Builders of industrial electric motors need a single-row cylindrical roller bearing for the end of the shaft that must be free to move endwise. The bearing at the other end takes all the thrust and fixes the shaft. This one carries a heavy radial load at speed, for whole shifts, while the shaft warms, lengthens and bends a little.

The motor builder shrinks the shaft side of the bearing on hot and fits the housing side separately. The two meet when the shaft is slid in. Until then, neither side may shed loose pieces on the bench. The motor's housing supplies clean oil or grease and does the sealing.

It is a mid-priced industrial product: it must last, but buyers compare prices. The maker is a bearing works making 20,000 a year. Its upsetting tooling can form at most eight heads from the metal of any one workpiece, and its internal tools and wheels can't cut behind a shoulder.

| Item | Target or limit |
|---|---|
| Shaft seat | 50 mm, m5; shoulder 61 mm across |
| Housing seat | 110 mm, H7; shoulder bore 99 mm |
| Width | 27 mm |
| Tolerances on bore, outside, width | ISO 492 Normal: 0/-0.012, 0/-0.015, 0/-0.12 mm |
| Seat fillets to clear | R2 |
| Greatest static radial load | 100 kN |
| Speed | 6,000 r/min, continuous |
| Free endwise movement of shaft | at least 1.5 mm either way |
| Shaft tilt | 2 arcminutes |
| Running temperature | -20 to 130 °C |
| Radial clearance in service | above zero with the tightest m5 fit and the shaft side 15 °C warmer than the housing side |

The designer's answer:

**What the load and the shaft ask for**

The seats and the width fix the envelope: 30 mm of radial depth and 27 mm of length. Inside it, three demands compete. The static load wants many long rollers. The endwise movement wants rollers shorter than the ring they slide on. The speed wants the rollers kept apart.

With some clearance in the bearing, the most loaded roller takes about five times the average share: 5 x 100 / 13 = 38.5 kN for a set of 13. That calls for hardened steel on every rolling surface.

**Which ring keeps the rollers**

Shoulders on one ring must guide the rollers, and the other ring must be plain so that it can slide. With the shoulders on the inner ring, the rollers and cage would sit on the half that is heated for shrinking. I put them on the outer ring. The inner ring is then a bare sleeve that can be heated alone, and the outer ring, rollers and cage stay together as one unit. The sleeve slides under the turning rollers when the shaft grows, so no seat has to slip.

**Rollers: 13 of 16 x 17 mm**

Rollers of 16 mm on an 81 mm pitch circle put the outer raceway at 97 mm and the inner one at about 65 mm. This leaves steel walls of 6.5 and 7.5 mm.

Length is settled by the float. Each end of the inner ring needs a 3 mm lead-in, so 21 mm of its raceway is straight. A 17 mm roller leaves 2 mm either way; a 19 mm roller would leave 1 mm and miss the target.

Packing the ring full, with no cage, would fit 15 rollers. At 6,000 r/min each roller turns at about 14,600 r/min relative to the ring of rollers, a surface speed of 12 m/s. Neighbours would rub at 24 m/s, so a cage is needed.

With a cage, ISO 76 gives 44 x (1 - 16/81) x 13 x 15.3 x 16 = 112 kN, where 15.3 mm is the flank between the end corners. Twelve rollers would give 104 kN, which is little margin. Fourteen would leave only about 0.4 mm of brass beside the cage's fixing threads.

**Keeping the load off the roller ends**

A plain cylinder presses hardest at its ends, and more so when the shaft tilts. Each flank is therefore straight for 4 mm in the middle, then falls along a logarithmic curve to 0.035 mm at the corner. Two arcminutes of tilt moves the end of the flank by 7.65 x 0.000582 = 0.0045 mm, well inside that fall.

**Clearance for a tight, warm inner ring**

The tightest m5 fit is 0.032 mm, which swells the raceway by 0.032 x 50/65 = 0.025 mm. Fifteen degrees adds 97 x 12e-6 x 15 = 0.017 mm across the inner raceway and two rollers, taking the rollers to be as warm as the ring. Normal clearance starts at 0.030 mm and would be used up. ISO 5753 class C3, 0.050 to 0.080 mm, leaves about 0.008 mm at worst. The inner raceway is set at 64.935 mm for the middle of that class, and rings and rollers are matched to hold it.

**The outer ring's channel**

The channel is 17.03 mm wide at the root, giving the rollers at least 0.03 mm of end play. Its guide faces lean open by 0.5 degrees to draw oil under the roller ends. The flanges stand 2.75 mm above the raceway.

A relief that undercuts the flange would let the wheel run out freely, but no tool here reaches behind a shoulder. I use a round R0.5 relief, 0.1 mm deep. It starts 7.715 mm from the middle, beyond the roller's flank, so it takes no load. Its round root also suits the quench.

**A cage that rides on the rollers**

Moulded polyamide would be cheap, but it ages in oil at 130 °C. The cage is machined from CW617N brass. A one-piece cage with rollers pushed in from the bore would need mouths close to 16 mm wide. At the 73 mm bore the pockets are 17.5 mm apart, so the bars would shrink to about 1.5 mm there.

Instead the cage is a comb and a cover. The comb's round pockets, 16.3 mm across, are open at one end, and the cover shuts them. Each pocket narrows to 13.4 mm at the cage's bore, so a roller can't fall through. It can sink about 0.27 mm in its pocket. Counting the cage's own sag, a roller drops at most about 0.55 mm from the raceway when the inner ring is out, and the flanges still hold it. The lead-in starts 1.07 mm below the raceway and lifts it again.

The cage is 90.5 mm across inside flanges of 91.5 mm. When it sags on the rollers, about 0.2 mm remains, so it touches neither ring.

**Fixing the cover**

Pins machined on the comb and upset over the cover would need the fewest pieces. That means 13 heads formed from one workpiece, and the tooling allows eight. Rivets right through would need thirteen holes of about 2 mm, 21.65 mm deep, along the comb's slim bars.

I use 13 short C10C steel rivets, so only one head is formed from each workpiece. Each has an M1.6 foot screwed into a blind hole in a bar and a head formed in the cover's countersink. The comb's back stays plain. The rivets sit on an 84 mm circle, outside the pitch circle, where the bars are wider and 1.1 mm of brass remains beside the thread. At 300 MPa on 1.27 mm² of thread, the 13 feet hold about 5 kN. The cover weighs under 1 N, but at speed the rollers' repeated pushes on the cage govern. Fatigue of the feet under them is still to be worked out before release.

**Making 20,000 a year**

- **Rings:** turned from annealed 100Cr6 tube, hardened and ground. Tube saves forging dies and much of the boring. The blanks need grinding stock and even sections.
- **Rollers:** at 260,000 a year they are cold-headed from 100Cr6 wire, tumbled, hardened and ground on ends and crown. Rounded corners let the die fill.
- **Comb and cover:** turned from tube. The comb is drilled, tapped and milled from its open end in one set-up, which is why the pockets open that way.
- **Rivets:** cold-formed from wire, with rolled threads.

Nothing is bought in finished.

**Putting it together**

1. Lay the outer ring flat, lower in 13 matched rollers and push each outward between the flanges.
2. Screw the rivets into the comb until their cones seat, then slide the comb in between the rollers.
3. Turn the set over, place the cover and form the heads cold. Each shank swells tight in its hole, so the rivet can't unscrew.
4. Slide in the inner ring with a slight twist, then measure the clearance.

**Check against the brief**

- **Seats, width and tolerances:** met. 50, 110 and 27 mm, each ground inside its ISO 492 band.
- **Shoulders:** met. The flat faces run from 55.6 to 62.8 mm on the inner ring and 93.7 to 105.8 mm on the outer.
- **R2 fillets:** met. The corners reach 2.1 mm outside and 2.8 mm at the bore.
- **100 kN static:** met, 112 kN by ISO 76.
- **Lasting whole shifts under load:** not shown. The buyer must give the running load before the life can be worked out by ISO 281.
- **1.5 mm of movement:** met, 1.98 mm either way with the rollers at the end of their play.
- **Clearance in service:** met, about 0.008 mm at the worst fit and temperature.
- **No loose pieces on the bench:** met. The rollers sink at most about 0.55 mm behind 2.75 mm flanges, and the inner ring is one piece.
- **2 arcminutes of tilt:** to be tested. The crown is expected to allow about 3.
- **6,000 r/min:** to be tested.
- **-20 to 130 °C:** to be tested.
- **Price:** not costed.

The weak spots are deliberate trades. The raceways stay as ground; honed ones would be smoother and kinder to the oil film, so fatigue life needs a test. The wheel must form the relief and flange together, and its corner wears. The lead-in is steep, about 20 degrees, because a 10 degree one would be 6 mm long and use up the float, so the shaft must go in with care. The threaded rivets also cost 13 screwing operations per bearing.

design.py (build123d, millimetres) builds the pieces and their assembly, and ends with product, the parts list, where each made piece names the folder of its shop programs. Its other words: bodies: what moves as one, the first standing still; joins: how the copies of a body hold; joints: a tree, each at 0 in the pose drawn; holds_by: the pair that keeps a setting, or hand, or load; lifted: off the floor for this move; couples: gears, screws, belts and cables; order: each copy with the way it comes from, and how far; show: about six seconds of the product at work; set: formed after fitting; comes_out: pulls right out; planet: wheels on a carrier; part_of: the larger machine; yearly: how many are made in a year; spec: the ratings, loads, sizes and flows of such a product.

FILE: design.py
from math import exp, log, radians, sin, sqrt, tan

from build123d import *


BORE = 50  # ISO 15, for a k5 or m5 shaft
OUTSIDE = 110  # ISO 15, for an H7 to K7 housing
WIDTH = 27  # ISO 15
BORE_TOL, OUTSIDE_TOL, WIDTH_TOL = 0.012, 0.015, 0.12  # ISO 492 Normal, all under the size

# Rollers
ROLLERS = 13
PITCH_D = 81
ROLLER_D = 16
ROLLER_L = 17
ROLLER_CORNER, ROLLER_CORNER_R = 0.85, 1  # reach and radius; the flank between the corners gives 112 kN by ISO 76
STRAIGHT_L = 4  # the flank's middle
CROWN_DROP, CROWN_RATE = 0.035, 0.01  # logarithmic crown, free of edge stress up to that rating
RADIAL_PLAY = 0.065  # middle of ISO 5753 class C3, held by matching rings and rollers
END_PLAY = 0.03  # at the root of the flanges

# Outer ring
OUTER_RACE_D = PITCH_D + ROLLER_D
CHANNEL_W = ROLLER_L + END_PLAY
OUTER_CORNER, OUTER_CORNER_R = 2.1, 8  # reach (ISO 582: 2 at least) and radius of the crowned chamfer
FLANGE_D = 91.5
FLANGE_CHAMFER = 1.1
FLANGE_LEAN = 0.5  # degrees; the guide faces open to draw oil under the roller ends
RELIEF_R, RELIEF_DEPTH = 0.5, 0.1  # round root of each flange, wholly under the rollers' corners

# Inner ring
INNER_RACE_D = PITCH_D - ROLLER_D - RADIAL_PLAY
INNER_FACE_D = 62.8
INNER_CORNER, INNER_CORNER_R = 2.8, 12
LEAD_IN_L = 3
FLOAT = (WIDTH - ROLLER_L) / 2 - LEAD_IN_L  # either way, with the rollers fully on the raceway

# Cage, centred by the rollers
CAGE_OUTSIDE = 90.5
CAGE_BORE = 73
CAGE_W = 26
CAGE_CHAMFER = 0.2
POCKET_PLAY = 0.3
POCKET_D = ROLLER_D + POCKET_PLAY
POCKET_L = ROLLER_L + POCKET_PLAY
SIDE_T = (CAGE_W - POCKET_L) / 2
COMB_H = SIDE_T + POCKET_L

# Rivets, one in each bar, screwed into blind holes so that the comb's back stays smooth.
RIVET_CIRCLE_D = 84  # outside the pitch circle, where the bars are wider
THREAD_D, THREAD_PITCH, THREAD_L = 1.6, 0.35, 3.4  # ISO 261 M1.6
THREAD_CHAMFER = 0.2
TAPPED_L, TAP_DRILL_D, TAP_DRILL_L = 4, 1.25, 5
SHANK_D = 2
SEAT_H = (SHANK_D - THREAD_D) / 2  # a 90 degree cone under the shank; screwed tight, it centres the rivet
RIVET_HOLE_D = 2.1  # the shank swells to fill it
RIVET_HEAD_D = 3.5  # flush in a 90 degree countersink
RIVET_HEAD_H = (RIVET_HEAD_D - RIVET_HOLE_D) / 2

ON_BASE = (Align.CENTER, Align.CENTER, Align.MIN)


def roller_places():
    return PolarLocations(PITCH_D / 2, ROLLERS)


def rivet_places():
    return PolarLocations(RIVET_CIRCLE_D / 2, ROLLERS, start_angle=180 / ROLLERS)


def channel_points():
    """Half of the outer ring's channel as (radius, z): end of the raceway, foot and tip of the flange's guide face."""
    race, flange, end, rise = OUTER_RACE_D / 2, FLANGE_D / 2, CHANNEL_W / 2, RELIEF_R - RELIEF_DEPTH
    return ((race, end - RELIEF_R - sqrt(RELIEF_R**2 - rise**2)), (race - rise, end),
            (flange, end + (race - rise - flange) * tan(radians(FLANGE_LEAN))))


def crown_points():
    """A roller's flank as (radius, z), from its straight middle to its corner; closer together where it falls faster."""
    length, fall = (ROLLER_L - STRAIGHT_L) / 2 - ROLLER_CORNER, 1 - exp(-CROWN_DROP / CROWN_RATE)
    shares = [sin(radians(angle)) for angle in range(0, 91, 6)]
    return [(ROLLER_D / 2 + CROWN_RATE * log(1 - fall * share**2), STRAIGHT_L / 2 + share * length) for share in shares]


def make_outer_ring():
    """Raceway between two flanges; origin in the bearing's middle."""
    outside, flange, face = OUTSIDE / 2, FLANGE_D / 2, WIDTH / 2
    race_end, foot, tip = channel_points()
    with BuildPart() as ring:
        with BuildSketch(Plane.XZ):
            with BuildLine():
                corner = RadiusArc((outside - OUTER_CORNER, face), (outside, face - OUTER_CORNER), OUTER_CORNER_R)
                Polyline(corner @ 1, (outside, 0), (OUTER_RACE_D / 2, 0), race_end)
                RadiusArc(race_end, foot, -RELIEF_R)
                Polyline(foot, tip, (flange, face - FLANGE_CHAMFER), (flange + FLANGE_CHAMFER, face), corner @ 0)
            make_face()
            mirror(about=Plane.XZ)
        revolve(axis=Axis.Z)
    return ring.part


def make_inner_ring():
    """Flangeless sleeve with a lead-in at each end; origin in the bearing's middle."""
    bore, race, face = BORE / 2, INNER_RACE_D / 2, WIDTH / 2
    with BuildPart() as ring:
        with BuildSketch(Plane.XZ):
            with BuildLine():
                corner = RadiusArc((bore, face - INNER_CORNER), (bore + INNER_CORNER, face), INNER_CORNER_R)
                Polyline(corner @ 1, (INNER_FACE_D / 2, face), (race, face - LEAD_IN_L), (race, 0), (bore, 0), corner @ 0)
            make_face()
            mirror(about=Plane.XZ)
        revolve(axis=Axis.Z)
    return ring.part


def make_roller():
    """Crowned roller; origin in its middle."""
    radius, end = ROLLER_D / 2, ROLLER_L / 2
    with BuildPart() as roller:
        with BuildSketch(Plane.XZ):
            with BuildLine():
                crown = Spline(crown_points())
                corner = RadiusArc(crown @ 1, (radius - CROWN_DROP - ROLLER_CORNER, end), -ROLLER_CORNER_R)
                Polyline(corner @ 1, (0, end), (0, 0), (radius, 0), crown @ 0)
            make_face()
            mirror(about=Plane.XZ)
        revolve(axis=Axis.Z)
    return roller.part


def cage_ring(height):
    """Turned brass ring on z = 0, with the edges of that face broken."""
    with BuildPart() as ring:
        with BuildSketch():
            Circle(CAGE_OUTSIDE / 2)
            Circle(CAGE_BORE / 2, mode=Mode.SUBTRACT)
        extrude(amount=height)
        chamfer(ring.faces().sort_by(Axis.Z)[0].edges(), CAGE_CHAMFER)
    return ring.part


def make_cage_comb():
    """Side ring and bars; the round pockets keep the rollers from dropping inward. Origin on the smooth back."""
    with BuildPart() as comb:
        add(cage_ring(COMB_H))
        with Locations((0, 0, SIDE_T)), roller_places():
            Cylinder(POCKET_D / 2, POCKET_L, align=ON_BASE, mode=Mode.SUBTRACT)
        with Locations((0, 0, COMB_H)), rivet_places():  # tapped holes
            Hole(TAP_DRILL_D / 2, TAP_DRILL_L)
            CounterSinkHole(THREAD_D / 2, SHANK_D / 2, TAPPED_L, counter_sink_angle=90)
    return comb.part


def make_cage_cover():
    """Flat ring that shuts the pockets; origin on its countersunk face."""
    with BuildPart() as cover:
        add(cage_ring(SIDE_T))
        with Locations(Rot(180, 0, 0)), rivet_places():
            CounterSinkHole(RIVET_HOLE_D / 2, RIVET_HEAD_D / 2, counter_sink_angle=90)
    return cover.part


def make_cage_rivet():
    """Threaded foot, seat, shank and head, as set; origin level with the bar's end."""
    foot, shank, head = THREAD_D / 2, RIVET_HOLE_D / 2, RIVET_HEAD_D / 2
    with BuildPart() as rivet:
        with BuildSketch(Plane.XZ):
            Polygon((0, -THREAD_L), (foot, -THREAD_L), (foot, -SEAT_H), (SHANK_D / 2, 0), (shank, 0),
                    (shank, SIDE_T - RIVET_HEAD_H), (head, SIDE_T), (0, SIDE_T), align=None)
        revolve(axis=Axis.Z)
        chamfer(rivet.edges().sort_by(Axis.Z)[0], THREAD_CHAMFER)
    return rivet.part


if __name__ == "__main__":
    middle = Location((0, 0, WIDTH / 2))
    comb_back = Location((0, 0, (WIDTH + CAGE_W) / 2), (180, 0, 0))
    roller, rivet = make_roller(), make_cage_rivet()
    assembly = Compound(children=[
        middle * make_outer_ring(),  # Outer ring-1
        middle * make_inner_ring(),  # Inner ring-1
        *[middle * place * roller for place in roller_places()],  # Roller
        comb_back * make_cage_comb(),  # Cage comb-1
        Location((0, 0, (WIDTH - CAGE_W) / 2)) * make_cage_cover(),  # Cage cover-1
        *[comb_back * Pos(Z=COMB_H) * place * rivet for place in rivet_places()],  # Cage rivet
    ])

UP, DOWN, CENTRE = [0, 0, 1], [0, 0, -1], [0, 0, WIDTH / 2]
ROLLER_AT = {n: place.position for n, place in enumerate(roller_places(), 1)}
RIVETS = [f"Cage rivet-{n}" for n in ROLLER_AT]
THREAD = {"d": THREAD_D, "pitch": THREAD_PITCH}
FEED_IN = (OUTER_RACE_D - FLANGE_D) / 2 + 1  # a roller goes in this far inside its place, clear of the flange

product = {
    "name": "Cylindrical roller bearing NU 310, brass cage, C3",
    "yearly": 20000,
    "part_of": "electric motor",  # or a gearbox, pump or compressor, whose housing oils and seals it
    "pieces": {
        "Outer ring": {"folder": "outer_ring", "material": "bearing steel 100Cr6", "finish": "ground steel"},
        "Inner ring": {"folder": "inner_ring", "material": "bearing steel 100Cr6", "finish": "ground steel"},
        "Roller": {"folder": "roller", "material": "bearing steel 100Cr6", "finish": "ground steel"},
        "Cage comb": {"folder": "cage_comb", "material": "brass CW617N", "finish": "brass",
                      "threads": [{**THREAD, "male": False, "from": [x, y, COMB_H], "to": [x, y, COMB_H - TAPPED_L]}
                                  for x, y, _ in (place.position for place in rivet_places())]},
        "Cage cover": {"folder": "cage_cover", "material": "brass CW617N", "finish": "brass"},
        "Cage rivet": {"folder": "cage_rivet", "material": "cold-heading steel C10C", "finish": "steel", "set": True,
                       "threads": [{**THREAD, "male": True, "from": [0, 0, -SEAT_H], "to": [0, 0, -THREAD_L]}]},
    },
    "bodies": {
        "outer ring": ["Outer ring-1"],
        "inner ring": ["Inner ring-1"],
        "cage": ["Cage comb-1", "Cage cover-1", *RIVETS],
        **{f"roller {n}": [f"Roller-{n}"] for n in ROLLER_AT},
    },
    "joins": [[name, "Cage cover-1", "stake"] for name in RIVETS],  # riveted cold; tight in the cover, a rivet can't unscrew
    "joints": [
        # The inner ring has no flange: it floats with its shaft, and draws out to either side.
        {"name": "shaft", "type": "turn-slide", "on": "outer ring", "moves": "inner ring", "at": CENTRE, "axis": UP,
         "range": [-WIDTH, WIDTH], "comes_out": True, "lifted": True, "holds_by": "load"},
        {"name": "cage", "type": "hinge", "on": "outer ring", "moves": "cage", "at": CENTRE, "axis": UP},
        *[{"name": f"roller {n}", "type": "hinge", "on": "cage", "moves": f"roller {n}",
           "at": [at.X, at.Y, WIDTH / 2], "axis": UP} for n, at in ROLLER_AT.items()],
    ],
    "couples": [
        {"follows": "cage", "drive": "shaft.turn", "ratio": INNER_RACE_D / (INNER_RACE_D + OUTER_RACE_D),
         "between": ["Roller-1", "Inner ring-1"], "friction": True, "planet": True},
        *[{"follows": f"roller {n}", "drive": "cage", "ratio": -OUTER_RACE_D / ROLLER_D,
           "between": [f"Roller-{n}", "Outer ring-1"], "friction": True, "planet": True} for n in ROLLER_AT],
    ],
    "order": [
        {"put": ["Outer ring-1"]},
        *[{"put": [f"Roller-{n}"], "path": [list(-at.normalized() * FEED_IN), [0, 0, WIDTH]]}
          for n, at in ROLLER_AT.items()],
        {"group": "comb", "steps": [{"put": ["Cage comb-1"]}, {"put": RIVETS, "from": DOWN, "travel": 10}]},
        {"put": ["@comb"], "from": UP, "travel": WIDTH},
        {"put": ["Cage cover-1"], "from": DOWN, "travel": 10},
        {"put": ["Inner ring-1"], "from": UP, "travel": WIDTH},
    ],
    "show": [
        {"move": {"shaft.turn": 360}, "seconds": 2.5, "steady": True},
        {"move": {"shaft.turn": 540, "shaft.slide": FLOAT}, "seconds": 1.25, "steady": True},
        {"move": {"shaft.slide": WIDTH}, "seconds": 1.25},
        {"move": {"shaft.turn": 600, "shaft.slide": 0}, "seconds": 1.25},
    ],
    "spec": {
        "size": [OUTSIDE, OUTSIDE, WIDTH],
        "grams": 1280,
        "loads": [{"on": "Inner ring-1", "newtons": 112000, "way": [1, 0, 0]}],  # static radial rating, ISO 76
    },
}
